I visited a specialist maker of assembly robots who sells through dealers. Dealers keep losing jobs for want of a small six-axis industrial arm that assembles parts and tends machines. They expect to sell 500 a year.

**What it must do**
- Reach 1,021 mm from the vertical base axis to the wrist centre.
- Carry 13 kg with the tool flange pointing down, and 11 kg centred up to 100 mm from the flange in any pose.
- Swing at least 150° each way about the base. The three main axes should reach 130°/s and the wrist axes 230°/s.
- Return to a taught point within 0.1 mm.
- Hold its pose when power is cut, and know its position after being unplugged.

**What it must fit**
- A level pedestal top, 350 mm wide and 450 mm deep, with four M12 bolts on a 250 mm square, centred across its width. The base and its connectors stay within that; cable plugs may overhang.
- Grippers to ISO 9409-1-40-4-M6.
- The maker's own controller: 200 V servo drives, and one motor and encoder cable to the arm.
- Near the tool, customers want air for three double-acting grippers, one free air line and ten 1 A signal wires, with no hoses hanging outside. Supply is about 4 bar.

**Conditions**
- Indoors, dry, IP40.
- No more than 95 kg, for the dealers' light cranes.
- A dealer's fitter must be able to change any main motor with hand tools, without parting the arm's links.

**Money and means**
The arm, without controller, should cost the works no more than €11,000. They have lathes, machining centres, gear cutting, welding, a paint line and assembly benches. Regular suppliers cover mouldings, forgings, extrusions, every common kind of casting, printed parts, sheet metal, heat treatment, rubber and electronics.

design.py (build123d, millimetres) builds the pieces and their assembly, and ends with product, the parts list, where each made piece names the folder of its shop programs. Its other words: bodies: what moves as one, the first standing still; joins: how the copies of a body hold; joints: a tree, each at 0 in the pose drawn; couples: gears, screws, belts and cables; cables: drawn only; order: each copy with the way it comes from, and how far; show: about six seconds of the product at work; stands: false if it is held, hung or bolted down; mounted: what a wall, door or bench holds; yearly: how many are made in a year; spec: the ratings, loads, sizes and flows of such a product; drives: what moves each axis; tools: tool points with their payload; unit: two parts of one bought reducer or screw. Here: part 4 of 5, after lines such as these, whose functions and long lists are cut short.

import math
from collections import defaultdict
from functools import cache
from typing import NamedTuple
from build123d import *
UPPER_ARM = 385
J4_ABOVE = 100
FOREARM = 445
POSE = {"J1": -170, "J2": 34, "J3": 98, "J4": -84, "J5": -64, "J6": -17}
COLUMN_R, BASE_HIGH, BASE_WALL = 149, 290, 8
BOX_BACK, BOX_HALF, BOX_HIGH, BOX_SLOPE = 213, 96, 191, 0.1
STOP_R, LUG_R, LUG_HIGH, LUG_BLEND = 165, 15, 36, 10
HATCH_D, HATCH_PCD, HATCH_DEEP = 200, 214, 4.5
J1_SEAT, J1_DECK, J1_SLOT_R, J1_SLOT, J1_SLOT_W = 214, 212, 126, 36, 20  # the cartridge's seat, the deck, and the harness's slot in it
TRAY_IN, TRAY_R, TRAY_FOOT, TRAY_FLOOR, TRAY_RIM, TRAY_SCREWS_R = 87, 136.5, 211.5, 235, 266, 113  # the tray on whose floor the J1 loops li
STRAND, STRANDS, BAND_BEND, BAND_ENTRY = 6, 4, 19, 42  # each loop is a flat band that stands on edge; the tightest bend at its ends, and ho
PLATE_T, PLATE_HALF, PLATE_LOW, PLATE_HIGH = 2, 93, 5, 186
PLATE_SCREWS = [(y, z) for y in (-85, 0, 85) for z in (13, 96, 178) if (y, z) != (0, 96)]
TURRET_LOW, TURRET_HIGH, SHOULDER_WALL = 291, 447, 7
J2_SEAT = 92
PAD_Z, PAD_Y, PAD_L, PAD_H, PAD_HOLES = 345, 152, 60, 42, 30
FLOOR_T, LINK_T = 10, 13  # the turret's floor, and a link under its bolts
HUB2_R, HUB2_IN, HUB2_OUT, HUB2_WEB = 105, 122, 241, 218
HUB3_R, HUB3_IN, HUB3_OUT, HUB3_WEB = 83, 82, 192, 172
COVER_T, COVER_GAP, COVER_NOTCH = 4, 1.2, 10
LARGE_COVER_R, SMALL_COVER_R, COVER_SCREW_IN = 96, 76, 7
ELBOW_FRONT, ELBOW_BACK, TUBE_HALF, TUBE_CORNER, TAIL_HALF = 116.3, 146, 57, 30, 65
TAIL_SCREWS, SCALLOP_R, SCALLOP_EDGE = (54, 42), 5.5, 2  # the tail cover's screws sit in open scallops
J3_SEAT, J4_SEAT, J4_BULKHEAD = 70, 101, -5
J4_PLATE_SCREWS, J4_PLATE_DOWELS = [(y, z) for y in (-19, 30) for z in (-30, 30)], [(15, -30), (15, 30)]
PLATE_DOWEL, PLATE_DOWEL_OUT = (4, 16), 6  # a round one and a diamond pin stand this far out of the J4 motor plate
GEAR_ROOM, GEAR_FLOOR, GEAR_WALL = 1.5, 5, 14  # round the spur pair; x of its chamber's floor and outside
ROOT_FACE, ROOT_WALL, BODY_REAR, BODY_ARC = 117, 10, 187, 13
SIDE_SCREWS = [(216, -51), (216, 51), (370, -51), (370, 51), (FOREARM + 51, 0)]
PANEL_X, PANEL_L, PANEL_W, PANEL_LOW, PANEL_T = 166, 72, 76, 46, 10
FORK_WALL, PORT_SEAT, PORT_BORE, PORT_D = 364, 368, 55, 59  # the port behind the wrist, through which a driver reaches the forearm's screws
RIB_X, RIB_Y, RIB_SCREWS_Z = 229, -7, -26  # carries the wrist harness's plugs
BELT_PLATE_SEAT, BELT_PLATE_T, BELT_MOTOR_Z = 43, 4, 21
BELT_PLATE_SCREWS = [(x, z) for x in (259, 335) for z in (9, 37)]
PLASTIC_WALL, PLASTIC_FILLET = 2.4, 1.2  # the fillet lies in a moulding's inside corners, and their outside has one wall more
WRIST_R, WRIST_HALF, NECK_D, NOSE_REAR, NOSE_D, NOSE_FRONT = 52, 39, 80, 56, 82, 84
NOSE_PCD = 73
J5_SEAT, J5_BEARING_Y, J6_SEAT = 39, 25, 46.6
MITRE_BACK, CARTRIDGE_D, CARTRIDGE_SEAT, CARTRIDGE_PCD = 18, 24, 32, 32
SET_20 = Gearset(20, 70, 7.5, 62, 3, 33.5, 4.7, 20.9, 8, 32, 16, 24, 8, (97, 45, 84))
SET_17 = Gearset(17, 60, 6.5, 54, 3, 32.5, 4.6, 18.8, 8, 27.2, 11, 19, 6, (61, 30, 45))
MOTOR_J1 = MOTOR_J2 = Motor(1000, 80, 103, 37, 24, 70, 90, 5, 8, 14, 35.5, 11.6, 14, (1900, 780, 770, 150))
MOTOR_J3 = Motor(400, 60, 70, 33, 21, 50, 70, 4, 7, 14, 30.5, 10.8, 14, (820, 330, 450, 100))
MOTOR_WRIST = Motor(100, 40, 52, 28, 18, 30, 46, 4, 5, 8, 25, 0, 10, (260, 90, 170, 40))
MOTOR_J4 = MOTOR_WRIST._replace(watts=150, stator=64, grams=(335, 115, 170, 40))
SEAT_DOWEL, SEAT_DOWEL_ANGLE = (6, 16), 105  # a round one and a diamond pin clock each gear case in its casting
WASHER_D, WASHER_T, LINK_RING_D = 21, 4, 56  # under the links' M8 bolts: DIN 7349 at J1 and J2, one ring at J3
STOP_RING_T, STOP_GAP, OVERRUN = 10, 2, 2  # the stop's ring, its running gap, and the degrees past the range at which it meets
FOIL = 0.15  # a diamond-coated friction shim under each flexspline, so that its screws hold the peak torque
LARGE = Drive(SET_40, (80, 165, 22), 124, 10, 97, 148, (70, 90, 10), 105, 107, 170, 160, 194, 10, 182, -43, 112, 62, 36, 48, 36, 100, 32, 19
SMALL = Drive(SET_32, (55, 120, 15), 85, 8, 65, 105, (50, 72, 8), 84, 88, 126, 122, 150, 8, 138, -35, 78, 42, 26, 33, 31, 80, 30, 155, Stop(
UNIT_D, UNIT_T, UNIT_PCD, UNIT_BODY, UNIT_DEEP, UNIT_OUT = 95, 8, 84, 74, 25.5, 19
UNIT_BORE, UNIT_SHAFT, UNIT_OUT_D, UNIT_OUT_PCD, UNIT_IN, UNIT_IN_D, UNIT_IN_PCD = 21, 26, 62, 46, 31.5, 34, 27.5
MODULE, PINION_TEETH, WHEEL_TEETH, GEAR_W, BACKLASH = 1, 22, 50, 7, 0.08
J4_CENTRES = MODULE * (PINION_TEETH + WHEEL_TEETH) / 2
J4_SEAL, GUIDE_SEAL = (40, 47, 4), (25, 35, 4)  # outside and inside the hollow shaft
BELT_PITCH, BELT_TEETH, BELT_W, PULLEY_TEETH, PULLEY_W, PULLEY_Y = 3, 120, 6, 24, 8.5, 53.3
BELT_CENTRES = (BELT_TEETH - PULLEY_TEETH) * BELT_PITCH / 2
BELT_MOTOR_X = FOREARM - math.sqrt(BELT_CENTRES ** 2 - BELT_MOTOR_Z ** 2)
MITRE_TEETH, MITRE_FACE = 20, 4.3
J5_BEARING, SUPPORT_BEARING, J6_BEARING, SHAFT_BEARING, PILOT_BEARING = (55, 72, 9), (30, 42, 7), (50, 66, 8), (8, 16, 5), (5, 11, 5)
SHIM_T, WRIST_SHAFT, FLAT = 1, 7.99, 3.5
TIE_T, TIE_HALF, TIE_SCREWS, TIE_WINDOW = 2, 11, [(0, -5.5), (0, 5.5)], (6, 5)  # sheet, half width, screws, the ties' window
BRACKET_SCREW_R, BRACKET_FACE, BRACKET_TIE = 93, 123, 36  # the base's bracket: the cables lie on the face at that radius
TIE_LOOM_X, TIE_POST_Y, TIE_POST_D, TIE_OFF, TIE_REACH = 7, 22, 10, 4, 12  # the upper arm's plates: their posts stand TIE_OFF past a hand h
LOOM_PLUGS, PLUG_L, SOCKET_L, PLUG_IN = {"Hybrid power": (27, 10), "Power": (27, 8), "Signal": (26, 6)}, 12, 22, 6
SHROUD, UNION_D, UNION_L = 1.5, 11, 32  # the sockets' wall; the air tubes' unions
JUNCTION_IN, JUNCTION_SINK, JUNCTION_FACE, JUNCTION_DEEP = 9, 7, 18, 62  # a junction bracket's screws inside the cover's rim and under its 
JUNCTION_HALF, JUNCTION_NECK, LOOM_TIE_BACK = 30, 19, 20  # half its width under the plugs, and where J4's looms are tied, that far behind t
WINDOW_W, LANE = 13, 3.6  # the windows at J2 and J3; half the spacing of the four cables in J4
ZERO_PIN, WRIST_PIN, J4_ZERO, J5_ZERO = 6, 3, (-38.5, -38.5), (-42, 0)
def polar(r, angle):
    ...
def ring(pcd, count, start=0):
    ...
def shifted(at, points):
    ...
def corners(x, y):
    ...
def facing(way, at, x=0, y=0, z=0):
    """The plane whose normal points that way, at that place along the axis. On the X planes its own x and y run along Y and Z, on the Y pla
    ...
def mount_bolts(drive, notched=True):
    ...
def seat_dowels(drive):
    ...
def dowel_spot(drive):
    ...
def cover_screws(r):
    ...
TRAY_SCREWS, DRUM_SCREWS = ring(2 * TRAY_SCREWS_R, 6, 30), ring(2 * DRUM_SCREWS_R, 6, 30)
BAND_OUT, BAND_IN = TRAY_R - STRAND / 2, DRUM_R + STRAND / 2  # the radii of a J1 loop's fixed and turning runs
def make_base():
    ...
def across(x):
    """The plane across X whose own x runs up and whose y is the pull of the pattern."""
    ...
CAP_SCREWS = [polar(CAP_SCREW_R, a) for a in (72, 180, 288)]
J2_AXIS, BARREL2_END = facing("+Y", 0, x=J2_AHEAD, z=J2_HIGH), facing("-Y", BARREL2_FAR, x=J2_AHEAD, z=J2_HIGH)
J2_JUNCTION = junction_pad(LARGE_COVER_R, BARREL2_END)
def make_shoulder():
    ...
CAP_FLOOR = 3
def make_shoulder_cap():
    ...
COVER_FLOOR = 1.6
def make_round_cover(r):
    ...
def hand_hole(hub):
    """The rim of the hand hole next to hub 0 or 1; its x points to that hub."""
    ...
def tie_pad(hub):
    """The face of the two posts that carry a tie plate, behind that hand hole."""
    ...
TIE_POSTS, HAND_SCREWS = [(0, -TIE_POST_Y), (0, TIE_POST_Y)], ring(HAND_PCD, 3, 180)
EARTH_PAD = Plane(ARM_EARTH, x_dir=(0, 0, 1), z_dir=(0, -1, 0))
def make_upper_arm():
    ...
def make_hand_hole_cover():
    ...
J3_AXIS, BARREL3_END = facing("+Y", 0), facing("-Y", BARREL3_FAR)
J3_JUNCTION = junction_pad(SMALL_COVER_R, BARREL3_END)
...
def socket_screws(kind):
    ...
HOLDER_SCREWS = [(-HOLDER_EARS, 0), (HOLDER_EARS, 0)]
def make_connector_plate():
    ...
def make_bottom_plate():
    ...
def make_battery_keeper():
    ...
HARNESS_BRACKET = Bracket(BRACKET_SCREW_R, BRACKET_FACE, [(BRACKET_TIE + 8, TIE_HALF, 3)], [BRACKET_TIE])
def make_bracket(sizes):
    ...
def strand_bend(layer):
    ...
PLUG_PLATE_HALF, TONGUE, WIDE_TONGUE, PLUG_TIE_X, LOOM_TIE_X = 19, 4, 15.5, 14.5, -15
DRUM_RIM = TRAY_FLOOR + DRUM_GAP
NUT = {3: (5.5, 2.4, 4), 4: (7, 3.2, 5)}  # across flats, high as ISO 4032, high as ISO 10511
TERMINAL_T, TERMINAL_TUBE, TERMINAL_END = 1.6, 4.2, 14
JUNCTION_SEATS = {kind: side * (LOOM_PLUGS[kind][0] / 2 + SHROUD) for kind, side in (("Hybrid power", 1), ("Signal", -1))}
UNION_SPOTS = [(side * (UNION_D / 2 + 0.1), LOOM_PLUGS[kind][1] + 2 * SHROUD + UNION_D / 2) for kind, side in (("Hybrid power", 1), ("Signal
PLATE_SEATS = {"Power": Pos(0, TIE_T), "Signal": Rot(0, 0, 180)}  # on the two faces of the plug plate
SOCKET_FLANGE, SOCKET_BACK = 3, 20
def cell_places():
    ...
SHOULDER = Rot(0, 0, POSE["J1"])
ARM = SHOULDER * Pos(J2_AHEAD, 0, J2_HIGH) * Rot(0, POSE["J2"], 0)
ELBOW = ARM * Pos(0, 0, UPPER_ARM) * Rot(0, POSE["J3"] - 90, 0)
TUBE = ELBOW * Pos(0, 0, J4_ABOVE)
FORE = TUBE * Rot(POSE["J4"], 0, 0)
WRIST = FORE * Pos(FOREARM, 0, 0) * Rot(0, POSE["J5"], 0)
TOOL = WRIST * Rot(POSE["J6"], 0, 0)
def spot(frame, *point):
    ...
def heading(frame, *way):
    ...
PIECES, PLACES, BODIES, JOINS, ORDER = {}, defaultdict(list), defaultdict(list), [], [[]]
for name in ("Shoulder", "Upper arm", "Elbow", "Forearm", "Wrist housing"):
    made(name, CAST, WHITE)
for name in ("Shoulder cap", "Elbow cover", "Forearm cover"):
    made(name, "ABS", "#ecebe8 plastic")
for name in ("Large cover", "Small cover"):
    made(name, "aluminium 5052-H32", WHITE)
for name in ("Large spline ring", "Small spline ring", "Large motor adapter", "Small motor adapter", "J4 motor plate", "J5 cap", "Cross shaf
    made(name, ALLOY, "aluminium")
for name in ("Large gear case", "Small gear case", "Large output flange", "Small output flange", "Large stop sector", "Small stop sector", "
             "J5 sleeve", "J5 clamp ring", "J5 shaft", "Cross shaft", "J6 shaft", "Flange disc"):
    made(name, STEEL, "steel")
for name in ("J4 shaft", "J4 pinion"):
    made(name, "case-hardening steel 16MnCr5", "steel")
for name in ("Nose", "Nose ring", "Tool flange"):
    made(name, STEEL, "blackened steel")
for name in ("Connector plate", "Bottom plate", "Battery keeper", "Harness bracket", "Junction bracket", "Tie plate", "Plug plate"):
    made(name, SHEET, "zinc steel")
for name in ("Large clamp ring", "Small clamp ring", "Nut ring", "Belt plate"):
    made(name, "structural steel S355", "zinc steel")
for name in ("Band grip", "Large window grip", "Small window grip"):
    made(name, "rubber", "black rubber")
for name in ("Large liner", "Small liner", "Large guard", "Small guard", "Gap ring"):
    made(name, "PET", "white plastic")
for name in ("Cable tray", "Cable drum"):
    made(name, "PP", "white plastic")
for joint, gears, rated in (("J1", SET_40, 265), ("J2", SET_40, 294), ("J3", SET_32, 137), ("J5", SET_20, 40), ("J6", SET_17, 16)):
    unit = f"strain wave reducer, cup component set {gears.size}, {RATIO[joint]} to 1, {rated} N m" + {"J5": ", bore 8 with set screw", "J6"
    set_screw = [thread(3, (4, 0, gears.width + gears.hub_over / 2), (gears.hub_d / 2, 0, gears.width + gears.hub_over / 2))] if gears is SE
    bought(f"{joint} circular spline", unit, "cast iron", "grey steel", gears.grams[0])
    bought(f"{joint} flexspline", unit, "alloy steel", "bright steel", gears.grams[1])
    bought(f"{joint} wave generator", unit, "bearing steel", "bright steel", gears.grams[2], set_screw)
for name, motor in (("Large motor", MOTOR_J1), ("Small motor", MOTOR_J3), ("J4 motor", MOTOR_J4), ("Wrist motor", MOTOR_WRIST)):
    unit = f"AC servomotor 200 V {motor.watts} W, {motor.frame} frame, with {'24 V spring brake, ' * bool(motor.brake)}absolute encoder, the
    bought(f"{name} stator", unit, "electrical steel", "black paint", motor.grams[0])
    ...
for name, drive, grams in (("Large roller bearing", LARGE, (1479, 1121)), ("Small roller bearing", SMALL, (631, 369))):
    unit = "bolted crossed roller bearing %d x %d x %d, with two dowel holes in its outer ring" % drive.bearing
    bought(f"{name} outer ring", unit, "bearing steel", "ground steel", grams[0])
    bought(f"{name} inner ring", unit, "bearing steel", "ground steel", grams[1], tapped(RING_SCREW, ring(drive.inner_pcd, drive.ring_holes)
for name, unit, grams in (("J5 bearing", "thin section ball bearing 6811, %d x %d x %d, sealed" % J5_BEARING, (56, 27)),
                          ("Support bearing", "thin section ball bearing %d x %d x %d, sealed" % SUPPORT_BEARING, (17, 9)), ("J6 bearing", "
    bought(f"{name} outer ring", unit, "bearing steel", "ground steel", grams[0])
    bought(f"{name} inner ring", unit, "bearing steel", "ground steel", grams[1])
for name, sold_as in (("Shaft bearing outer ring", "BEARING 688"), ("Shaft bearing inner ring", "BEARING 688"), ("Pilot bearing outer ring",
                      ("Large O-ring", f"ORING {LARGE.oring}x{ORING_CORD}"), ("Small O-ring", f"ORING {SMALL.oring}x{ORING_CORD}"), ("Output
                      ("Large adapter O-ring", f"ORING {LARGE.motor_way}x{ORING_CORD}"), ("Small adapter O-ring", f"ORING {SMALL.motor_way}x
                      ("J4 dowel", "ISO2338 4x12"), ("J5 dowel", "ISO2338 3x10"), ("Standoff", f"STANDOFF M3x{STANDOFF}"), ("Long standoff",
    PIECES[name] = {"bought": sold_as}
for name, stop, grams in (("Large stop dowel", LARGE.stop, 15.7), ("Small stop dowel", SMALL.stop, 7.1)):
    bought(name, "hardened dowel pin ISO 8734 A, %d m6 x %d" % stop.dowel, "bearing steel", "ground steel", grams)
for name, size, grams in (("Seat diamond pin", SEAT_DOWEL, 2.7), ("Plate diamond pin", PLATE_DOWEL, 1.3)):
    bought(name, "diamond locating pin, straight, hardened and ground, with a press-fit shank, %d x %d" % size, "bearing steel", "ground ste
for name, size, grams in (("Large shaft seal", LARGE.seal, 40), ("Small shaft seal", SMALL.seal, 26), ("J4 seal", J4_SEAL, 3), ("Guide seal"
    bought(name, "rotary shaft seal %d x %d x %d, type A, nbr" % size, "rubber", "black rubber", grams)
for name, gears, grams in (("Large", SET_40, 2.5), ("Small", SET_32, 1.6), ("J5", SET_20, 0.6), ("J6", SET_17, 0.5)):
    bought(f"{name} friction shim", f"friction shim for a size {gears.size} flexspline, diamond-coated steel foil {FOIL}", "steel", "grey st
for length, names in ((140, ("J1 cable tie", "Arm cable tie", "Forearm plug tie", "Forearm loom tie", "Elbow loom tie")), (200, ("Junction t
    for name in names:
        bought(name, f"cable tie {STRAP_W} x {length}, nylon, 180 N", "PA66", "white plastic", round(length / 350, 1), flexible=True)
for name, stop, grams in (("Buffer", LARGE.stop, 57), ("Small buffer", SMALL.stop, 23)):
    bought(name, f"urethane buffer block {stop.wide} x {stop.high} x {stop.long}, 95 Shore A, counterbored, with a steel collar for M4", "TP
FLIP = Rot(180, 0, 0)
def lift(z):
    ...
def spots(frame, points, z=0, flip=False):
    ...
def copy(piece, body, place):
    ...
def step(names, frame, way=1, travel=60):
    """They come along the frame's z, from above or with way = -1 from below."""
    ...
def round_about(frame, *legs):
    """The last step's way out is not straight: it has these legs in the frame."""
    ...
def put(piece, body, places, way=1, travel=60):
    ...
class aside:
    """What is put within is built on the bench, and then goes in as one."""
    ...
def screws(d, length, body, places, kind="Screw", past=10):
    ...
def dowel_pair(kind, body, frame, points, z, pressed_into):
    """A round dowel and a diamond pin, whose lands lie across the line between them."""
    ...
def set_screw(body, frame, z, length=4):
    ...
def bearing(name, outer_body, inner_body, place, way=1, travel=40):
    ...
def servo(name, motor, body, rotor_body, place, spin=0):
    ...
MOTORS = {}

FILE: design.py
def cartridge(joint, size, drive, motor, casting, fixed, turning, case, output, stop=True):
    """A main axis's drive. case: the frame of its gear set on the fixed link; output: that frame on the turning link."""
    gears, rotor, bolts = drive.gears, f"{joint} rotor", ring(drive.outer_pcd, drive.ring_holes)
    inner_ring, turn = lift(drive.bearing_face), 180 * stop  # at J2 and J3 the motor's plugs look away from the harness
    dowel_pair("Seat", fixed, case * FLIP, seat_dowels(drive), -SEAT_DOWEL[1] / 2, casting)
    with aside(f"{joint} drive", case, -1, 290):
        housing = put(f"{size} gear case", fixed, case)
        JOINS.append([put(f"{size} shaft seal", fixed, case * lift(cup_floor(drive) - drive.seal[2])), housing, "press"])
        if stop:
            JOINS.extend([dowel, housing, "press"] for dowel in put(f"{size} stop dowel", fixed, spots(case, stop_dowels(drive), drive.bearing_face - STOP_DOWEL_OUT), -1, 20))
        step([copy(f"{size} roller bearing outer ring", fixed, case * inner_ring), copy(f"{size} roller bearing inner ring", turning, output * inner_ring)], case, -1, 45)
        if stop:
            sector = case * inner_ring * Rot(0, 0, drive.stop.clock) * FLIP
            steel = put(f"{size} stop sector", fixed, sector)
            screws(RING_SCREW, 40 if drive is LARGE else 30, fixed, spots(case, bolts, drive.bearing_face - STOP_RING_T + RING_SINK, True), past=50)
            for end in sector_ends(drive):
                put("Buffer" if drive is LARGE else "Small buffer", fixed, sector * end.location, 1, 20)
                screws(4, 10, fixed, sector * end.offset(BUFFER_FLOOR).location, past=drive.stop.long)
            JOINS.append([put(f"{size} guard", fixed, case * lift(gear_case_blank(drive).start) * FLIP, 1, 90), steel, "glue"])
        else:
            screws(RING_SCREW, 30, fixed, spots(case, bolts, drive.bearing_face + RING_SINK, True))
        with aside(f"{joint} output flange", output, -1, 110):
            flange = put(f"{size} output flange", turning, output)
            JOINS.append([put("Output dowel", turning, spots(output, [dowel_spot(drive)], drive.link_face + 6, True), 1, 20), flange, "press"])
        screws(RING_SCREW, 16, turning, spots(output, ring(drive.inner_pcd, drive.ring_holes), drive.link_face + RING_SINK, True))
        put("Grease nipple", turning, output * lift(output_flange_blank(drive).start) * FLIP, 1, 20)
        put(f"{size} friction shim", turning, output * lift(gears.cup_end - FOIL))
        put(f"{joint} flexspline", turning, output)
        put(f"{size} clamp ring", turning, output * lift(gears.boss_top))
        screws(gears.screw, 20, turning, spots(output, ring(gears.boss_pcd, gears.boss_holes), gears.boss_top + CLAMP_T))
        put(f"{size} O-ring", fixed, case * lift(-GLAND_DEEP / 2))
        put(f"{joint} circular spline", fixed, case)
        with aside(f"{joint} spline ring", case, 1, 30):
            put(f"{size} spline ring", fixed, case)
            put(f"{size} O-ring", fixed, case * lift(gears.width + GLAND_DEEP / 2), -1)
        screws(gears.screw, 35 if drive is LARGE else 30, fixed, spots(case, ring(gears.pcd, 12), spline_screw_seat(drive)))
        with aside(f"{joint} motor", case, 1, 50):
            put(f"{size} motor adapter", fixed, case)
            screws(ADAPTER_SCREW, 8, fixed, spots(case, grease_vent(drive, motor), drive.motor_face))
            MOTORS[joint] = servo(f"{size} motor", motor, fixed, rotor, case * lift(drive.motor_face) * Rot(0, 0, turn), -turn)
            screws(motor.screw, 16, fixed, spots(case, ring(motor.pcd, 4, 45), drive.motor_face + motor.flange))
            put(f"{size} adapter O-ring", fixed, case * lift(drive.ring_top - GLAND_DEEP / 2), -1)
            put(f"{joint} wave generator", rotor, case, -1)
            put("Large end washer", rotor, case * FLIP)
            screws(6, 16, rotor, case * FLIP * lift(1.6))
        screws(ADAPTER_SCREW, 16, fixed, spots(case, adapter_screws(drive), drive.motor_face), past=190)
    screws(gears.screw, 20 if drive is SMALL else 25, fixed, spots(case, mount_bolts(drive), -drive.flange_t, True))
    return flange


def link_bolts(drive, body, output):
    bolts, seat = ring(drive.link_pcd, 8, 22.5), drive.link_face - LINK_T
    if drive is LARGE:
        put("Link washer", body, spots(output, bolts, seat, True), 1, 20)
    else:
        put("Link ring", body, output * lift(seat) * FLIP)
    screws(8, 30, body, spots(output, bolts, seat - WASHER_T, True))


def round_cover(name, r, body, face):
    put(name, body, face * lift(-COVER_T))
    screws(4, 8, body, spots(face, cover_screws(r), COVER_FLOOR - COVER_T), "Button screw")


def tie(name, body, place, *holders):
    strap = copy(name, body, place)
    JOINS.extend([strap, holder, "tie"] for holder in holders)
    ORDER[-1].append({"put": [strap], "in_place": "tied"})


def window_grip(size, body, case, casting):
    JOINS.append([put(f"{size} window grip", body, case * lift(3), -1), casting, "press"])


def hub_liner(size, body, case, casting):
    JOINS.append([put(f"{size} liner", body, case * FLIP, 1, 110), casting, "glue"])


def connector(kind, body, place, frame, way, travel):
    return step([copy(f"{kind} {part}", body, place) for part in ("socket", "plug")], frame, way, travel)[0]


def junction(joint, body, pad, side, loom_tie=False):
    """Where two sections of the harness meet, under a barrel's cover. Plugs and tube unions are tied to a bracket on the casting, clear of the motor; it comes out with them, by two screws."""
    bed = pad * Plane((JUNCTION_FACE, 0, -JUNCTION_DEEP), x_dir=(0, -1, 0), z_dir=(0, 0, -1)).location
    with aside(f"{joint} junction", pad):
        holder = put("Junction bracket", body, pad)
        sockets = [connector(kind, body, bed * Pos(side * x, 0, -SOCKET_L / 2), bed, 1, 40) for kind, x in JUNCTION_SEATS.items()]
        unions = [put("Tube union", body, place, 1, 40) for place in spots(bed, [(side * x, y) for x, y in UNION_SPOTS], -UNION_L / 2)]
        tie("Junction tie", body, bed * Rot(0, 180 * (side < 0), 0), holder, *sockets, *unions)
        if loom_tie:
            tie("Elbow loom tie", body, bed * lift(-LOOM_TIE_BACK), holder)
    round_about(pad, (0, 0, 1), (15, 0, 0), (0, 0, 100))
    screws(4, 10, body, spots(pad, TIE_SCREWS, TIE_T))


def on(frame, way, at, **where):
    return frame * facing(way, at, **where).location


J1_CASE = Plane((0, 0, J1_SEAT), x_dir=(-1, 0, 0), z_dir=(0, 0, -1)).location
J2_CASE = SHOULDER * J2_AXIS.offset(J2_SEAT).location * FLIP
J3_CASE = ELBOW * J3_AXIS.offset(J3_SEAT).location * FLIP
J1_OUT, J2_OUT, J3_OUT = on(SHOULDER, "-Z", J1_SEAT), on(ARM, "-Y", J2_SEAT), on(ARM, "-Y", J3_SEAT, z=UPPER_ARM)
J4_LINE, J4_OUT, J6_LINE, J6_OUT = on(TUBE, "+X", 0), on(FORE, "+X", 0), on(WRIST, "+X", 0), on(TOOL, "+X", 0)
LEFT, RIGHT = on(FORE, "+Y", 0, x=FOREARM), on(FORE, "-Y", 0, x=FOREARM)
WRIST_LEFT = on(WRIST, "+Y", 0)
REAR = facing("-X", -BOX_BACK).location

# Base and J1
casting, place = put("Base", "base", Pos()), J1_CASE * FLIP
holder = put("Harness bracket", "base", place, 1, 50)
screws(4, 10, "base", spots(place, shifted((BRACKET_SCREW_R, 0), TIE_SCREWS), TIE_T))
cartridge("J1", "Large", LARGE, MOTOR_J1, casting, "base", "shoulder", J1_CASE, J1_OUT, stop=False)
put("Cable tray", "base", lift(TRAY_RIM) * FLIP, -1, 100)
screws(4, 10, "base", spots(Pos(), TRAY_SCREWS, TRAY_FOOT + PLASTIC_WALL), "Button screw", 30)
for side in (-1, 1):  # through the rear box, once the loops are laid
    tie("J1 cable tie", "base", place * Plane((BRACKET_FACE, 0, -BRACKET_TIE), x_dir=(0, side, 0), z_dir=(0, 0, -side)).location, holder)
screws(12, 20, "base", Pos(-STOP_R, 0, BASE_HIGH))  # J1's stop and zero; the controller brakes short of it, and after a hit at speed bolt, lugs and reducer are inspected
JOINS.append([put("Gap ring", "base", lift(BASE_HIGH)), casting, "glue"])
with aside("shoulder", SHOULDER, 1, 80):
    casting = put("Shoulder", "shoulder", SHOULDER)
    put("Cable drum", "shoulder", SHOULDER * lift(DRUM_RIM), -1)
    screws(3, 8, "shoulder", spots(SHOULDER, DRUM_SCREWS, TURRET_LOW - PLASTIC_WALL, True), "Button screw", 60)
    JOINS.append([put("Band grip", "shoulder", SHOULDER * Rot(0, 0, 180) * lift(TURRET_LOW), 1, 20), casting, "press"])
    window_grip("Large", "shoulder", J2_CASE, casting)
link_bolts(LARGE, "shoulder", J1_OUT)

# J2 and the upper arm
cartridge("J2", "Large", LARGE, MOTOR_J2, casting, "shoulder", "upper arm", J2_CASE, J2_OUT)
hub_liner("Large", "shoulder", J2_CASE, casting)
step([copy("Upper arm", "upper arm", ARM)], J2_OUT, -1, 110)
link_bolts(LARGE, "upper arm", J2_OUT)

# The elbow, with J3 and J4
with aside("elbow", J3_OUT, 1, 110):
    casting = put("Elbow", "elbow", ELBOW)
    window_grip("Small", "elbow", J3_CASE, casting)
    cartridge("J3", "Small", SMALL, MOTOR_J3, casting, "elbow", "upper arm", J3_CASE, J3_OUT)
    hub_liner("Small", "elbow", J3_CASE, casting)
    JOINS.append([put("J4 seal", "elbow", J4_LINE * lift(GEAR_FLOOR + J4_SEAL[2]) * FLIP, 1, 120), casting, "press"])
    step([copy("J4 reducer housing", "elbow", J4_LINE * lift(J4_SEAT)), copy("J4 reducer output", "forearm", J4_OUT * lift(J4_SEAT)), copy("J4 reducer input", "J4 input", J4_LINE * lift(J4_SEAT))], J4_LINE)
    screws(3, 16, "elbow", spots(J4_LINE, ring(UNIT_PCD, 12, 15), J4_SEAT + UNIT_T))
    JOINS.append([put("J4 dowel", "forearm", spots(J4_OUT, [J4_DOWEL], J4_SEAT + UNIT_OUT - 7), 1, 20), "J4 reducer output-1", "press"])
    shaft = put("J4 shaft", "J4 input", J4_LINE, -1, 180)
    screws(3, 8, "J4 input", spots(J4_LINE, ring(UNIT_IN_PCD, 6), J4_INPUT - 4, True), past=160)
    JOINS.append([put("Guide seal", "J4 input", J4_LINE * lift(WHEEL_X + GUIDE_SEAL[2]) * FLIP, 1, 120), shaft, "press"])
    J4_MOTOR = J4_LINE * Pos(-J4_CENTRES, 0, J4_MOTOR_FACE) * FLIP * Rot(0, 0, 90)
    PINION = J4_LINE * Pos(-J4_CENTRES, 0, 0) * Rot(0, 0, 180 + 180 / PINION_TEETH)
    with aside("J4 motor", J4_LINE, -1, 230):
        plate = put("J4 motor plate", "elbow", J4_LINE * lift(J4_MOTOR_FACE))
        seat = put("Guide seat", "elbow", J4_LINE, -1, 40)
        JOINS += [[seat, plate, "press"], [put("Guide tube", "elbow", J4_LINE * lift(GUIDE_START), 1, 40), seat, "glue"]]
        put("Grease nipple", "elbow", spots(J4_LINE, [NIPPLE], J4_MOTOR_FACE, True), 1, 20)
        screws(4, 6, "elbow", spots(J4_LINE, [VENT], J4_MOTOR_FACE, True))
        dowel_pair("Plate", "elbow", J4_LINE, J4_PLATE_DOWELS, J4_BULKHEAD + PLATE_DOWEL_OUT - PLATE_DOWEL[1], plate)
        MOTORS["J4"] = servo("J4 motor", MOTOR_J4, "elbow", "J4 rotor", J4_MOTOR, 90 - 180 / PINION_TEETH)
        screws(4, 10, "elbow", spots(J4_MOTOR, MOTOR_BOLTS, MOTOR_WRIST.flange))
        put("J4 pinion", "J4 rotor", PINION, 1, 20)
        set_screw("J4 rotor", PINION, PINION_SET)
    screws(5, 20, "elbow", spots(J4_LINE, J4_PLATE_SCREWS, J4_MOTOR_FACE, True), past=110)
link_bolts(SMALL, "upper arm", J3_OUT)

# The forearm and the wrist
with aside("forearm", J4_OUT, 1, 40):
    casting = put("Forearm", "forearm", FORE)
    JOINS.append([put("Guide bush", "forearm", J4_OUT, -1, 30), casting, "press"])
screws(4, 12, "forearm", spots(J4_OUT, ring(UNIT_OUT_PCD, 8), ROOT_FACE + ROOT_WALL))
JOINS.append([put("Fork plug", "forearm", J4_OUT * lift(PORT_SEAT), 1, 150), casting, "press"])
RIB = on(FORE, "+Y", RIB_Y, x=RIB_X)
PLUG_PLATE = put("Plug plate", "forearm", RIB, 1, 70)
screws(4, 10, "forearm", spots(RIB, RIB_SCREWS, TIE_T), past=70)
with aside("wrist", J4_OUT, 1, 130):
    put("Wrist housing", "wrist", WRIST)
    bearing("J5 bearing", "wrist", "forearm", WRIST_LEFT * lift(J5_BEARING_Y))
    bearing("Support bearing", "wrist", "forearm", on(WRIST, "-Y", -SUPPORT_Y))
put("J5 sleeve", "forearm", LEFT)
JOINS.append([put("J5 dowel", "forearm", spots(LEFT, [J5_ZERO], SLEEVE_TOP, True), -1, 20), casting, "press"])
screws(3, 10, "forearm", spots(LEFT, SLEEVE_HOLES.points, SLEEVE_TOP))

SIDE_FRAMES = {"J5": FORE * Rot(-90, 0, 0), "J6": FORE * Rot(90, 0, 0)}  # z out through the cover, y down the left side
BELT_ANGLE = math.degrees(math.atan2(BELT_MOTOR_Z, FOREARM - BELT_MOTOR_X))
SHAFTS = {joint: side * Pos(FOREARM, 0, 0) * Rot(0, 0, 180 + BELT_ANGLE) for joint, side in SIDE_FRAMES.items()}  # x along the belt, toward the motor

J5_CUP = WRIST_LEFT * Rot(0, 0, 22.5)
put("J5 friction shim", "wrist", J5_CUP * lift(J5_CUP_END))
put("J5 flexspline", "wrist", J5_CUP * lift(J5_SEAT))
put("J5 clamp ring", "wrist", J5_CUP)
screws(3, 14, "wrist", spots(J5_CUP, ring(SET_20.boss_pcd, 8), J5_CLAMP + CLAMP_T))
bearing("Pilot bearing", "wrist", "J5 input", WRIST_LEFT * lift(J5_PILOT), 1, 50)
put("J5 circular spline", "forearm", LEFT * lift(J5_SEAT))
with aside("J5 input", LEFT):
    put("J5 shaft", "J5 input", SHAFTS["J5"])
    put("J5 wave generator", "J5 input", SHAFTS["J5"] * lift(J5_WAVE) * FLIP, -1, 40)
    set_screw("J5 input", SHAFTS["J5"], J5_HUB + SET_20.hub_over / 2, 6)
put("Shim", "J5 input", LEFT * lift(J5_WAVE))
with aside("J5 cap", LEFT):
    put("J5 cap", "forearm", LEFT)
    bearing("Shaft bearing", "forearm", "J5 input", LEFT * lift(OUTER_BEARING), -1)
screws(3, 16, "forearm", spots(LEFT, ring(SET_20.pcd, 12), J5_CAP_TOP - CAP5_SINK))
put("Shim", "J5 input", LEFT * lift(PULLEY_Y - SHIM_T))
DRIVEN = {"J5": put("Pulley", "J5 input", SHAFTS["J5"] * lift(PULLEY_Y))}
set_screw("J5 input", SHAFTS["J5"], PULLEY_Y + PULLEY_W / 2, 6)

with aside("cross shaft", RIGHT):
    put("Cross shaft housing", "forearm", RIGHT)
    put("Play shim", "forearm", RIGHT * lift(WRIST_HALF - 1), -1)
    bearing("Shaft bearing", "forearm", "cross shaft", RIGHT * lift(INNER_BEARING), -1)
    bearing("Shaft bearing", "forearm", "cross shaft", RIGHT * lift(OUTER_BEARING))
    put("Cross shaft", "cross shaft", SHAFTS["J6"])
    put("Shim", "cross shaft", RIGHT * lift(MITRE_BACK), -1)
    CROSS_GEAR = put("Mitre gear", "cross shaft", SHAFTS["J6"], -1)
    set_screw("cross shaft", SHAFTS["J6"], MITRE_SET)
    put("Shim", "cross shaft", RIGHT * lift(PULLEY_Y - SHIM_T))
    DRIVEN["J6"] = put("Pulley", "cross shaft", SHAFTS["J6"] * lift(PULLEY_Y))
    set_screw("cross shaft", SHAFTS["J6"], PULLEY_Y + PULLEY_W / 2, 6)
screws(3, 10, "forearm", spots(RIGHT, SLEEVE_HOLES.points, SLEEVE_TOP))

J6_INPUT = J6_LINE * Rot(0, 0, 180 / MITRE_TEETH - BELT_ANGLE - POSE["J5"])  # a gap meets the cross shaft's tooth
with aside("J6 input", J6_LINE):
    put("J6 cartridge", "wrist", J6_LINE)
    bearing("Shaft bearing", "wrist", "J6 input", J6_LINE * lift(INNER_BEARING), -1)
    bearing("Shaft bearing", "wrist", "J6 input", J6_LINE * lift(J6_HUB - SHIM_T - SHAFT_BEARING[2]))
    put("J6 shaft", "J6 input", J6_INPUT)
    put("Shim", "J6 input", J6_LINE * lift(MITRE_BACK), -1)
    J6_GEAR = put("Mitre gear", "J6 input", J6_INPUT, -1)
    set_screw("J6 input", J6_INPUT, MITRE_SET)
screws(3, 10, "wrist", spots(J6_LINE, ring(CARTRIDGE_PCD, 4, 45), J6_HUB - 0.5))
put("J6 wave generator", "J6 input", J6_INPUT * lift(J6_SEAT) * FLIP, -1)
put("Small end washer", "J6 input", J6_LINE * lift(J6_SEAT))
screws(3, 6, "J6 input", J6_LINE * lift(J6_SEAT + 0.8))
with aside("nose", J6_LINE):  # cup and spline are meshed on the bench, and the wave generator enters them last, while it is turned
    put("Nose", "wrist", J6_LINE)
    with aside("J6 output", J6_LINE):
        put("Tool flange", "flange", J6_OUT)
        bearing("J6 bearing", "wrist", "flange", J6_LINE * lift(J6_BEARING_X), -1)
        put("Flange disc", "flange", J6_OUT, -1)
        screws(3, 8, "flange", spots(J6_OUT, DISC_SCREWS, DISC_BACK + NOSE_SINK, True))
        put("J6 friction shim", "flange", J6_OUT * lift(J6_CUP_END), -1)
        put("J6 flexspline", "flange", J6_OUT * lift(J6_SEAT) * FLIP)
        put("Nut ring", "flange", J6_OUT * lift(J6_SEAT - SET_17.boss_top) * FLIP)
        screws(3, 16, "flange", spots(J6_OUT, ring(SET_17.boss_pcd, 6), TOOL_FLOOR - TOOL_SINK))
    put("J6 circular spline", "wrist", J6_LINE * Rot(0, 0, 15) * lift(J6_SEAT) * FLIP)
    screws(3, 12, "wrist", spots(J6_LINE, J6_SCREWS, J6_SEAT - SET_17.width, True))
ring_copy = put("Nose ring", "wrist", J6_LINE)
screws(3, 35, "wrist", spots(J6_LINE, ring(NOSE_PCD, 8, 22.5), NOSE_FRONT - NOSE_SINK))
JOINS.append([put("Nose seal", "wrist", J6_LINE * lift(NOSE_FRONT) * FLIP, -1), ring_copy, "press"])

# The wrist's motors and belts
DRIVING, BELTS, WRIST_MOTORS = {}, {}, {}
for joint, side in SIDE_FRAMES.items():
    WRIST_MOTORS[joint] = side * Pos(BELT_MOTOR_X, -BELT_MOTOR_Z, BELT_PLATE_SEAT) * Rot(0, 180, 0)
    shaft = SHAFTS[joint] * Pos(BELT_CENTRES, 0, 0)
    with aside(f"{joint} motor", side, 1, 130):
        put("Belt plate", "forearm", side * lift(BELT_PLATE_SEAT))
        MOTORS[joint] = servo("Wrist motor", MOTOR_WRIST, "forearm", f"{joint} rotor", WRIST_MOTORS[joint], -BELT_ANGLE)
        screws(4, 10, "forearm", spots(WRIST_MOTORS[joint], MOTOR_BOLTS, MOTOR_WRIST.flange))
        DRIVING[joint] = put("Pulley", f"{joint} rotor", shaft * lift(PULLEY_Y))
        set_screw(f"{joint} rotor", shaft, PULLEY_Y + PULLEY_W / 2, 6)
    BELTS[joint] = copy("Belt", "forearm", SHAFTS[joint] * lift(PULLEY_Y + (PULLEY_W - BELT_W) / 2))
    ORDER[-1].append({"put": [BELTS[joint]], "in_place": "wound"})
    screws(4, 10, "forearm", spots(side, [(x, -z) for x, z in BELT_PLATE_SCREWS], BELT_PLATE_SEAT + BELT_PLATE_T))

# The user panel with its valves
PANEL = FORE * Pos(PANEL_X, 0, PANEL_LOW)
with aside("user panel", PANEL):
    block = put("User panel", "forearm", PANEL)
    screws(PLUG, 4, "forearm", [on(PANEL, "-X", 0.2 - PANEL_L / 2, y=y, z=GALLERY_Z) for _, y in INLETS], "Set screw")
    screws(PLUG, 4, "forearm", on(PANEL, "+X", PANEL_L / 2 - 0.2, y=SUPPLY_Y, z=GALLERY_Z), "Set screw")
    JOINS += [[name, block, "press"] for name in [*put("Outlet", "forearm", spots(PANEL, OUTLETS, PANEL_T)), put("Direct outlet", "forearm", spots(PANEL, [DIRECT_OUTLET], PANEL_T))]]
    put("Inlet", "forearm", spots(PANEL, INLETS, 0, True))
    put("Valve", "forearm", spots(PANEL, [(x, 0) for x in VALVES_X]), -1)
    screws(3, 20, "forearm", spots(PANEL, [(x, y) for x in VALVES_X for y in VALVE_SCREWS], -VALVE[3], True))
    for name in ("User socket", "Dust cap"):
        put(name, "forearm", PANEL * Pos(*USER_SOCKET, PANEL_T))
screws(3, 12, "forearm", spots(PANEL, PANEL_SCREWS, PANEL_T - PANEL_SINK))

# The harness's plugs and ties
for hub in (0, 1):  # each plate is tied to the cables at its hand hole, and goes straight in
    pad = ARM * tie_pad(hub).location
    with aside(f"tie plate {hub + 1}", pad, 1, 80):
        holder = put("Tie plate", "upper arm", pad)
        for side in (-1, 1):
            tie("Arm cable tie", "upper arm", pad * Plane((TIE_REACH, 0, TIE_T), x_dir=(0, side, 0), z_dir=(side, 0, 0)).location, holder)
    screws(4, 8, "upper arm", spots(pad, TIE_POSTS, TIE_T), "Button screw", 60)
put("Ring terminal", "upper arm", ARM * EARTH_PAD.location)
round_about(ARM * EARTH_PAD.location, (0, 0, 15), (-15, 0, 0), (0, 0, 60))
screws(4, 8, "upper arm", ARM * EARTH_PAD.offset(TERMINAL_T).location, "Button screw", 60)
junction("J2", "shoulder", SHOULDER * J2_JUNCTION.location, -1)
junction("J3", "elbow", ELBOW * J3_JUNCTION.location, 1, loom_tie=True)
SOCKETS_BACK, plug_tie, loom_tie = [FORE * Pos(0, RIB_Y, 0) * across(RIB_X + x).location for x in (PLUG_PLATE_HALF, PLUG_TIE_X, LOOM_TIE_X)]
sockets = [connector(kind, "forearm", SOCKETS_BACK * seat, RIB, way, 70) for (kind, seat), way in zip(PLATE_SEATS.items(), (1, -1))]
tie("Forearm plug tie", "forearm", plug_tie, PLUG_PLATE, *sockets)
tie("Forearm loom tie", "forearm", loom_tie, PLUG_PLATE)

# The connector plate with the encoders' battery
BATTERY, BOARD_PLACE = REAR * Pos(*BATTERY_AT, 0) * FLIP, REAR * Pos(*BOARD_AT, PLATE_T - STANDOFF) * FLIP
with aside("connector plate", REAR):
    plate = put("Connector plate", "base", REAR)
    JOINS += [[name, plate, "press"] for name in put("Standoff", "base", spots(REAR, shifted(BOARD_AT, corners(*BOARD_HOLES)), PLATE_T, True), -1, 20)]
    JOINS += [[name, plate, "press"] for name in put("Long standoff", "base", spots(REAR, shifted(BATTERY_AT, HOLDER_SCREWS), PLATE_T, True), -1, 30)]
    put("Backup board", "base", BOARD_PLACE)
    screws(3, 6, "base", spots(BOARD_PLACE, corners(*BOARD_HOLES), BOARD[2]))
    put("Battery holder", "base", BATTERY)
    step([copy("Cell", "base", BATTERY * place) for place in cell_places()], BATTERY)
    put("Battery keeper", "base", BATTERY * lift(HOLDER[2]))
    screws(3, 8, "base", spots(BATTERY, HOLDER_SCREWS, HOLDER[2] + KEEPER_T))
    for name, kind, at in (("Motor socket", "motor", MOTOR_SOCKET), ("Base user socket", "user", BASE_SOCKET)):
        put(name, "base", REAR * Pos(*at, PLATE_T))
        size, holes = SOCKETS[kind][4], shifted(at, socket_screws(kind))
        screws(size, 12 if size == 4 else 10, "base", spots(REAR, holes, PLATE_T + SOCKET_FLANGE), "Button screw")
        put(f"Lock nut M{size}", "base", spots(REAR, holes, 0, True))
    put("Air union", "base", spots(REAR, AIR_INLETS, PLATE_T))
    put("Air union nut", "base", spots(REAR, AIR_INLETS, 0, True))
    screws(4, 16, "base", spots(REAR, [EARTH], PLATE_T), "Button screw")  # the earth stud
    for name, z in (("Nut M4", 0), ("Ring terminal", NUT[4][1]), ("Lock nut M4", NUT[4][1] + TERMINAL_T)):
        put(name, "base", REAR * Pos(*EARTH, -z) * Rot(0, 180, 0))
screws(4, 8, "base", spots(REAR, PLATE_SCREWS, PLATE_T), "Button screw")

# Covers and lifting eyes
HATCH = facing("-Z", HATCH_DEEP).location
put("Bottom plate", "base", HATCH)
screws(4, 10, "base", spots(HATCH, ring(HATCH_PCD, 4, 45), PLATE_T), "Button screw")
put("Shoulder cap", "shoulder", SHOULDER * lift(TURRET_HIGH))
screws(4, 10, "shoulder", spots(SHOULDER, CAP_SCREWS, TURRET_HIGH + CAP_FLOOR), "Button screw")
round_cover("Large cover", LARGE_COVER_R, "shoulder", SHOULDER * BARREL2_END.location)
round_cover("Large cover", LARGE_COVER_R, "upper arm", on(ARM, "+Y", HUB2_OUT))
round_cover("Small cover", SMALL_COVER_R, "upper arm", on(ARM, "+Y", HUB3_OUT, z=UPPER_ARM))
round_cover("Small cover", SMALL_COVER_R, "elbow", ELBOW * BARREL3_END.location)
for rim in (ARM * hand_hole(hub).location for hub in (0, 1)):
    put("Hand hole cover", "upper arm", rim, 1, 20)
    screws(3, 8, "upper arm", spots(rim, HAND_SCREWS, PLATE_T), "Button screw")
put("Elbow cover", "elbow", ELBOW * SEAM.location, 1, 90)
screws(4, 10, "elbow", spots(ELBOW * SEAM.location, corners(*TAIL_SCREWS[::-1]), CAP_FLOOR), "Button screw", 90)
for side in SIDE_FRAMES.values():
    put("Forearm cover", "forearm", side * lift(TUBE_HALF))
    screws(3, 8, "forearm", spots(side, SIDE_SCREWS, TUBE_HALF + SIDE_COVER_FLOOR), "Button screw")
for way, side in SIDES:
    put("Eye bolt", "shoulder", on(SHOULDER, way, side * PAD_Y, x=PAD_HOLES / 2, z=PAD_Z))


# ---------------------------------------------------------------- The harness
# Supply, all from the controller, which has the fuses, through the motor socket; its stop circuit cuts the 200 V and the brakes' 24 V:
#   200 V three-phase, one driver for each motor: J1 and J2 5.7 A (17 peak), J3 2.6 A (8), J4 1.6 A (4.8), J5 and J6 0.9 A (2.7) each; power loom
#   24 V 2 A, one output for each of the six brakes; power loom
#   5 V 0.5 A and the serial bus for the six encoders; signal loom
#   3.6 V 0.2 mA from the three cells through the backup board's resistors, diodes and fuse, for the encoders' counts; signal loom
# Through the base's user socket: 24 V 0.2 A for the six valve coils, and ten user wires of 1 A; signal loom
# Air at 0.39 MPa: one tube to the valves, one straight to the direct outlet.
# Earth: from the motor socket to the plate's stud; in the power loom to each motor's frame, and so to its link, and to the upper arm's own screw.
# A loom is loose, greased, fine-stranded single wires in a braided sleeve; the loops at J2 and J3 bend each wire at 20 diameters or more.
# The power loom's wires have ETFE insulation for 300 V and 150 C; each earth wire is as thick as the thickest phase that it serves:
#   J1 and J2: 0.75 mm2, 1.8 across, unbroken from the motor socket's 23 A poles to the motors' own plugs; J2's, with its brake pair, leave the loom ahead of the J2 junction
#   J3: 0.5 mm2, 1.4 across, with the earth through the 13 A poles of the hybrid connectors at the J2 and J3 junctions
#   J4 to J6: 0.3 mm2, 1.2 across; brakes: 0.2 mm2, 1 across; past J2 these take the hybrids' 5 A poles, and only J5's and J6's go on through the forearm's 5 A connector
# The harness is four sections, made and tested on the bench, that meet at plugs and tube unions on brackets in the J2 and J3 barrels, and in the forearm.
# The connector plate's leads and tubes lie in bows in the base, so that it folds down flat for a change of cells with nothing unplugged.
# At J2 and J3 the loops roll between a liner and a guard. At J1 each loom is spread into three strands and sleeved with an air tube as a flat band, which bends each wire at 11 diameters or more.
# It stands on edge on the tray's floor from end to end, and its own spring presses the fixed run to the tray's wall and the turning run to the drum.
# At J4 nothing grips between the tie on the J3 junction and that in the forearm: 185 degrees twist 0.5 m or more, and the bow in the tail gives the length.

FRAMES = {"base": Pos(), "shoulder": SHOULDER, "upper arm": ARM, "elbow": ELBOW, "forearm": FORE}
POWER, SIGNAL, AIR, EARTH_WIRE = "black rubber", "dark grey plastic", "#3a78d8 plastic", "#9acd32 plastic"


def run(body, r, *points):
    """A cable's way on one link, straight from point to point, with bends of radius r."""
    p = [Vector(*q) for q in points]
    ways = [(b - a).normalized() for a, b in zip(p, p[1:])]
    legs = [0, *[r * math.tan(math.radians(a.get_angle(b)) / 2) for a, b in zip(ways, ways[1:])], 0]
    room = [min(1, (b - a).length / (u + v + 1e-9)) for a, b, u, v in zip(p, p[1:], legs, legs[1:])]
    stops = [(p[0], ways[0])]
    for k in range(1, len(p) - 1):
        a, b, leg = ways[k - 1], ways[k], legs[k] * min(room[k - 1], room[k])
        quarter = math.radians(a.get_angle(b)) / 4
        stops += [(p[k] - a * leg, a), *[(p[k] + (b - a).normalized() * (leg * math.tan(quarter)), a + b)] * (quarter > 0.12), (p[k] + b * leg, b)]
    stops.append((p[-1], ways[-1]))
    return [[body, spot(FRAMES[body], *at), heading(FRAMES[body], *way)] for at, way in stops]


def round_axis(frame, side):
    """Points of a cable at radius r and arc length s from the frame's x axis, toward that side: a single one, and those of a level arc."""
    def stop(body, r, s, z, along, up):
        place = frame * Rot(0, 0, side * math.degrees(s / r))
        return [body, spot(place, r, 0, z), heading(place, 0, side * along, up)]

    def arc(body, r, s0, s1, z):
        count = math.ceil(abs(s1 - s0) / r / 0.6)
        return [stop(body, r, s0 + (s1 - s0) * k / count, z, math.copysign(1, s1 - s0), 0) for k in range(1, count + 1)]
    return stop, arc


def rolling_loop(fixed, turning, frame, r, side, offset, start, low, high, turned_by, slack, radial):
    """Slack for a main axis. The cable comes up the frame's z beside its x axis, bends at the height start into a ring of radius r, turns back from low to high,
    and leaves by the radius radial on the turning link, which stands turned_by degrees round. The U rolls half as far as the link turns."""
    entry, back = low - start, (high - low) / 2
    clamp, far = side * r * math.radians(turned_by), r * math.radians(slack + side * turned_by / 2)
    leave = clamp + r * math.asin((TIE_LOOM_X + radial) / (r + radial))
    ring_stop, arc = round_axis(frame, side)
    way = [ring_stop(fixed, r, offset + entry - x, start + y, y, x) for x, y in (polar(entry, a) for a in (0, 45, 90))] + arc(fixed, r, offset + entry, far, low)
    way += [ring_stop(fixed if a < 0 else turning, r, far + x, low + back + y, -y, x) for a in (-45, 0, 45, 90) for x, y in [polar(back, a)]] + arc(turning, r, far, leave, high)
    centre = frame * Rot(0, 0, side * math.degrees(leave / r)) * Pos(r + radial, 0, high)
    return way + [[turning, spot(centre, -x, -side * y, 0), heading(centre, y, -side * x, 0)] for x, y in (polar(radial, a) for a in (33, 64))]


def cable(d, finish, *ways):
    through = []
    for stop in (stop for way in ways for stop in way):
        if not through or math.dist(stop[1], through[-1][1]) > 2.5:
            through.append(stop)
    return {"d": d, "finish": finish, "through": through}


def backward(way):
    return [[body, at, [-v for v in ahead]] for body, at, ahead in way[::-1]]


J1_SLACK, BAND_START, BAND_END = 150, 186, 330  # degrees from the slot to the U at J1 = 0; the heights at which the strands part and meet
LOOM_X, AIR_X = -BRACKET_FACE - 2.5, -BRACKET_FACE - 3.5  # where looms and air tubes rise past the base's bracket
J2_BREAKOUT = (29, -39, 410)  # where J2's lead leaves the power loom's sleeve in the shoulder, uncut, under a shrunk-on boot


def strand_j1(side, layer):
    """A strand of a J1 band, counted from the floor. It runs along the tray's wall, turns back level toward the drum, and winds round that to the shoulder's window."""
    frame, z, rise, leave = Rot(0, 0, 180), TRAY_FLOOR + (layer + 0.5) * STRAND, strand_bend(layer), strand_bend(STRANDS - 1 - layer)
    far, back = math.radians(J1_SLACK + side * POSE["J1"] * BAND_IN / (BAND_IN + BAND_OUT)), (BAND_OUT - BAND_IN) / 2
    end, middle = side * BAND_IN * math.radians(POSE["J1"]) + BAND_ENTRY, frame * Rot(0, 0, side * math.degrees(far)) * Pos(BAND_IN + back, 0, z)
    stop, arc = round_axis(frame, side)
    way = [stop("base", BAND_OUT - 4, BAND_ENTRY - x, z - rise + y, y, x) for x, y in (polar(rise, a) for a in (0, 45, 90))] + arc("base", BAND_OUT, BAND_ENTRY, far * BAND_OUT, z)
    way += [["base" if a < 90 else "shoulder", spot(middle, x, side * y, 0), heading(middle, -y, side * x, 0)] for a in (45, 90, 135, 180) for x, y in [polar(back, a)]]
    way += arc("shoulder", BAND_IN, far * BAND_IN, end, z) + [stop("shoulder", BAND_IN, end - y, z + leave - x, -x, y) for x, y in (polar(leave, a) for a in (45, 90))]
    return way + [stop("shoulder", BAND_IN, end - leave, TURRET_LOW + FLOOR_T, 0, 1)]


def band_looms(side, finish):
    """The three strands of a loom, from its tie in the base to where it is round again in the shoulder."""
    start, end = [["base", [LOOM_X, -side * 16, BAND_START], [0, 0, 1]]], run("shoulder", 0, (-92, -side * 11, BAND_END - 1), (-92, -side * 11, BAND_END))[1:]
    return [cable(STRAND, finish, start, strand_j1(side, layer), end) for layer in range(STRANDS - 1)]


def under_plate(hub, air):
    return tie_pad(hub).origin.Y - TIE_T - 4 - 7 * air


def loop_j2(side, air):
    return rolling_loop("shoulder", "upper arm", SHOULDER * J2_AXIS.location, LARGE.loop_r, side, 13 - 8 * air, 100, 124 + 7 * air, under_plate(0, air), 90 + POSE["J2"], 150, 35)


def loop_j3(side, air):
    return backward(rolling_loop("elbow", "upper arm", ELBOW * J3_AXIS.location, SMALL.loop_r, side, 12 - 8 * air, 76, 100 + 7 * air, under_plate(1, air), -POSE["J3"], 135, 35))


def up_the_arm(side, air):
    x, (low, high) = side * TIE_LOOM_X, [pad.origin.Z + pad.x_dir.Z * TIE_REACH for pad in map(tie_pad, (0, 1))]
    beam_way = [(under_plate(0, air), low - 6), (under_plate(0, air), low + 20), (under_plate(1, air), high - 35), (under_plate(1, air), high + 6)]
    return [loop_j2(side, air), run("upper arm", 30, *[(x, y, z) for y, z in beam_way]), loop_j3(-side, air)]

def into_j4(x, y, z):
    return [(x, y, J4_ABOVE + z), (GUIDE_START, y, J4_ABOVE + z)]


def through_j4(y, z):
    """A lane of the guide tube, which is straight at J4 = 0."""
    middle = ["elbow", spot(TUBE * Rot(POSE["J4"] / 2, 0, 0), (GUIDE_START + GUIDE_END) / 2, y, z), heading(TUBE, 1, 0, 0)]
    return [middle, ["forearm", spot(FORE, GUIDE_END + 2, y, z), heading(FORE, 1, 0, 0)]]


CABLES = [
    cable(10, POWER, run("base", 30, (-195, 42, 66), (-160, 42, 66), (-125, 55, 165), (-48, 120, 114), (-48, 10.5, 114))),
    cable(10, POWER, run("base", 30, (-54, 0, 114), (-66, 0, 114), (LOOM_X, -16, 114), (LOOM_X, -16, BAND_START))),
    *band_looms(1, POWER),
    cable(10, POWER, run("shoulder", 30, (-92, -11, BAND_END), (-92, -11, 352), J2_BREAKOUT)),
    cable(6, POWER, run("shoulder", 30, J2_BREAKOUT, (59, -46, 424), (228, -8, 418), (228, -8, 464.5))),
    cable(8, POWER, run("shoulder", 30, J2_BREAKOUT, (59, -46, 424), (65, -86, 456), (75, -98, 471), (105.5, -89, 492), (105.5, -65, 492))),
    cable(8, POWER, run("shoulder", 24, (105.5, -37, 490), (105.5, -10, 490), (89, 55, 488), (89, 70, 488)), *up_the_arm(1, False),
          run("elbow", 24, (-69, 56, -12), (-69, 42, -12), (-54.5, 10, -15), (-54.5, -4, -15))),
    cable(5, POWER, run("elbow", 15, (-54, -32, -26), (-54, -56, -26), (0, -35, -45), (37, -4, -28), (37, -4, -10.5))),
    cable(4.5, POWER, run("elbow", 14, (-57.5, -32, -20), (-57.5, -45, -20), (-62, -60, 23), (-57, -36, 50), (-57, -36, 70))),
    cable(6, POWER, run("elbow", 18, (-52, -32, -15), (-52, -75, -15), (-57, -78, 53), (-18, 19, 46), (-84, 7, 58), *into_j4(-105, -LANE, -LANE)),
          through_j4(-LANE, -LANE), run("forearm", 18, (150, -LANE, -LANE), (175, -LANE, -LANE), (200, -2, 0), (220, -2, 0))),
    cable(4.5, POWER, run("forearm", 14, (248, 1.5, 11), (254, 1.5, 11), (266.5, 8, 17.5), (272.5, 8, 17.5))),
    cable(4.5, POWER, run("forearm", 14, (248, -1, -11), (254, -1, -11), (266.5, -8, -17.5), (272.5, -8, -17.5))),
    cable(8, SIGNAL, run("base", 24, (-195, 32, 52), (-150, 32, 52), (-105, 45, 115), (-48, 120, 26), (-48, 10.5, 26))),
    cable(6, SIGNAL, run("base", 20, (-195, -20, 60), (-140, -20, 60), (-85, -40, 110), (-48, -120, 26), (-48, -10.5, 26))),
    cable(9, SIGNAL, run("base", 27, (-54, 0, 26), (-66, 0, 26), (LOOM_X, 16, 26), (LOOM_X, 16, BAND_START))),
    *band_looms(-1, SIGNAL),
    cable(9, SIGNAL, run("shoulder", 27, (-92, 11, BAND_END), (-92, 11, 360), (-56, -13, 356), (62, -89, 420), (106.5, -95, 456), (106.5, -65, 456))),
    cable(4, SIGNAL, run("shoulder", 12, (106.5, -65, 449), (106.5, -80, 449), (165, -90, 428), (228, -96, 445), (228, -96, 464.5))),
    cable(8, SIGNAL, run("shoulder", 24, (106.5, -37, 460.5), (106.5, -10, 460.5), (89, 55, 462), (89, 70, 462)), *up_the_arm(-1, False),
          run("elbow", 24, (-69, 56, 12), (-69, 42, 12), (-53.5, 10, 14.5), (-53.5, -4, 14.5))),
    cable(4, SIGNAL, run("elbow", 12, (-53.5, -32, 26), (-53.5, -41, 26), (-5, -56, 37), (37, -74, 32), (37, -74, 10.5))),
    cable(4, SIGNAL, run("elbow", 12, (-55.5, -32, 21), (-55.5, -47, 21), (-27, -51, 52), (-95, -40, 74.5), (-111.5, -40, 74.5))),
    cable(6, SIGNAL, run("elbow", 18, (-52, -32, 14.5), (-52, -53, 14.5), (-59, -82, 49), (-16, -46, 42), (-51, 34, 100), (-111, 32, 121), *into_j4(-98, -LANE, LANE)),
          through_j4(-LANE, LANE), run("forearm", 18, (150, -LANE, LANE), (165, -LANE, LANE), (200, -10, 0), (220, -10, 0))),
    cable(4, SIGNAL, run("forearm", 12, (248, -11.5, 10), (262, -11.5, 10), (277, -24, 21), (277, -39.5, 21))),
    cable(4, SIGNAL, run("forearm", 12, (248, -11.5, 1), (266, -11.5, 1), (268, 14, -4), (277, 26, -21), (277, 39.5, -21))),
    cable(5.5, SIGNAL, run("forearm", 16.5, (248, -11.5, -9), (266, -11.5, -9), (266, -29, -38), (146, -22, -30), (146, -18, 10), (146, -18, 42))),
    *[cable(2, SIGNAL, run("forearm", 7, (151, y, 42), (151, y, 20 - x / 3), (PANEL_X + x, y, 20 - x / 3), (PANEL_X + x, y, 31))) for x, y in zip(VALVES_X, (-15, -18, -21))],
    cable(3, "red plastic", run("base", 9, (-197, 18, 150), (-181, 18, 150), (-181, -14, 150), (-203, -14, 150))),
    cable(3, SIGNAL, run("base", 12, (-203, -58, 140), (-90, -58, 140), (-90, -90, 60), (-48, 0, 60), (-48, 0, 35.1))),
    cable(3, EARTH_WIRE, run("base", 10, (-195, 30, 72), (-178, 30, 72), (-178, 30, 96), (-207.7, 30, 96), (-207.7, -6, 96))),
    cable(2.5, EARTH_WIRE, run("upper arm", 8, (20, 184.9, 177), (20, 184.9, 188), (TIE_LOOM_X, under_plate(1, False), 234), (TIE_LOOM_X, under_plate(1, False), 269))),  # it goes on in the power loom
    cable(6, AIR, run("base", 18, (-197, -62, 78), (-172, -62, 78), (-108, -74, 78), (-108, -74, 120), (-175, -20, 120), (AIR_X, -6, 150), (AIR_X, -6, BAND_START)), strand_j1(1, STRANDS - 1),
          run("shoulder", 18, (-90, -23, 320), (-90, -23, 345), (3, -63, 396), (58, -88, 429), (92.5, -84, 480.6), (92.5, -67, 480.6))),
    cable(6, AIR, run("shoulder", 18, (92.5, -41, 480.6), (92.5, -5, 480.6), (88, 55, 480), (88, 72, 480)), *up_the_arm(1, True),
          run("elbow", 18, (-70, 54, -4), (-70, 40, -4), (-67.5, 10, -5.6), (-67.5, -8, -5.6))),
    cable(6, AIR, run("elbow", 18, (-67.5, -34, -5.6), (-67.5, -68, -5.6), (-57, -60, 47), (-28, 29, 74), (-87, 38, 77), *into_j4(-110, LANE, -LANE)),
          through_j4(LANE, -LANE), run("forearm", 18, (134, LANE, -LANE), (146, LANE, -LANE), (176, SUPPLY_Y, 4), (205, SUPPLY_Y, 4), (205, SUPPLY_Y, -36), (143, SUPPLY_Y, -36), (143, SUPPLY_Y, 32))),
    cable(6, AIR, run("base", 18, (-197, -62, 42), (-130, -62, 42), (-175, 6, 95), (AIR_X, 6, 150), (AIR_X, 6, BAND_START)), strand_j1(-1, STRANDS - 1),
          run("shoulder", 18, (-90, 23, 320), (-90, 23, 345), (-16, -23, 375), (63, -71, 425), (96.5, -94, 469.4), (96.5, -67, 469.4))),
    cable(6, AIR, run("shoulder", 18, (96.5, -41, 469.4), (96.5, -5, 469.4), (88, 55, 470), (88, 72, 470)), *up_the_arm(-1, True),
          run("elbow", 18, (-70, 54, 4), (-70, 40, 4), (-63.5, 10, 5.6), (-63.5, -8, 5.6))),
    cable(6, AIR, run("elbow", 18, (-63.5, -34, 5.6), (-63.5, -69, 5.6), (-50, -42, 41), (-24, 52, 71), (-94, 50, 105), *into_j4(-100, LANE, LANE)),
          through_j4(LANE, LANE), run("forearm", 18, (134, LANE, LANE), (148, LANE, LANE), (178, 25, 12), (205, 25, 6), (205, 25, -36), (143, 25, -36), (143, 25, 32))),
]


def placed(piece, shape):
    return [place * shape for place in PLACES[piece]]


if __name__ == "__main__":
    assembly = Compound(children=[
        *placed("Base", make_base()),  # Base
        *placed("Shoulder", make_shoulder()),  # Shoulder
        *placed("Upper arm", make_upper_arm()),  # Upper arm
        *placed("Elbow", make_elbow()),  # Elbow
        *placed("Forearm", make_forearm()),  # Forearm
        *placed("Wrist housing", make_wrist_housing()),  # Wrist housing
        *placed("Shoulder cap", make_shoulder_cap()),  # Shoulder cap
        *placed("Elbow cover", make_elbow_cover()),  # Elbow cover
        *placed("Forearm cover", make_forearm_cover()),  # Forearm cover
        *placed("Large cover", make_round_cover(LARGE_COVER_R)),  # Large cover
        *placed("Small cover", make_round_cover(SMALL_COVER_R)),  # Small cover
        *placed("Hand hole cover", make_hand_hole_cover()),  # Hand hole cover
        *placed("Large spline ring", make_spline_ring(LARGE)),  # Large spline ring
        *placed("Small spline ring", make_spline_ring(SMALL)),  # Small spline ring
        *placed("Large motor adapter", make_motor_adapter(LARGE, MOTOR_J2)),  # Large motor adapter
        *placed("Small motor adapter", make_motor_adapter(SMALL, MOTOR_J3)),  # Small motor adapter
        *placed("J4 motor plate", make_j4_motor_plate()),  # J4 motor plate
        *placed("J5 cap", make_j5_cap()),  # J5 cap
        *placed("Cross shaft housing", make_cross_housing()),  # Cross shaft housing
        *placed("J6 cartridge", make_j6_cartridge()),  # J6 cartridge
        *placed("User panel", make_user_panel()),  # User panel
        *placed("Large gear case", make_gear_case(LARGE)),  # Large gear case
        *placed("Small gear case", make_gear_case(SMALL)),  # Small gear case
        *placed("Large output flange", make_output_flange(LARGE)),  # Large output flange
        *placed("Small output flange", make_output_flange(SMALL)),  # Small output flange
        *placed("J4 shaft", make_j4_shaft()),  # J4 shaft
        *placed("J4 pinion", make_j4_pinion()),  # J4 pinion
        *placed("J5 sleeve", make_j5_sleeve()),  # J5 sleeve
        *placed("J5 clamp ring", make_j5_clamp_ring()),  # J5 clamp ring
        *placed("J5 shaft", make_j5_shaft()),  # J5 shaft
        *placed("Cross shaft", make_cross_shaft()),  # Cross shaft
        *placed("J6 shaft", make_j6_shaft()),  # J6 shaft
        *placed("Flange disc", make_flange_disc()),  # Flange disc
        *placed("Link ring", make_link_ring()),  # Link ring
        *placed("Guide seat", make_guide_seat()),  # Guide seat
        *placed("Nose", make_nose()),  # Nose
        *placed("Nose ring", make_nose_ring()),  # Nose ring
        *placed("Tool flange", make_tool_flange()),  # Tool flange
        *placed("Connector plate", make_connector_plate()),  # Connector plate
        *placed("Bottom plate", make_bottom_plate()),  # Bottom plate
        *placed("Battery keeper", make_battery_keeper()),  # Battery keeper
        *placed("Harness bracket", make_bracket(HARNESS_BRACKET)),  # Harness bracket
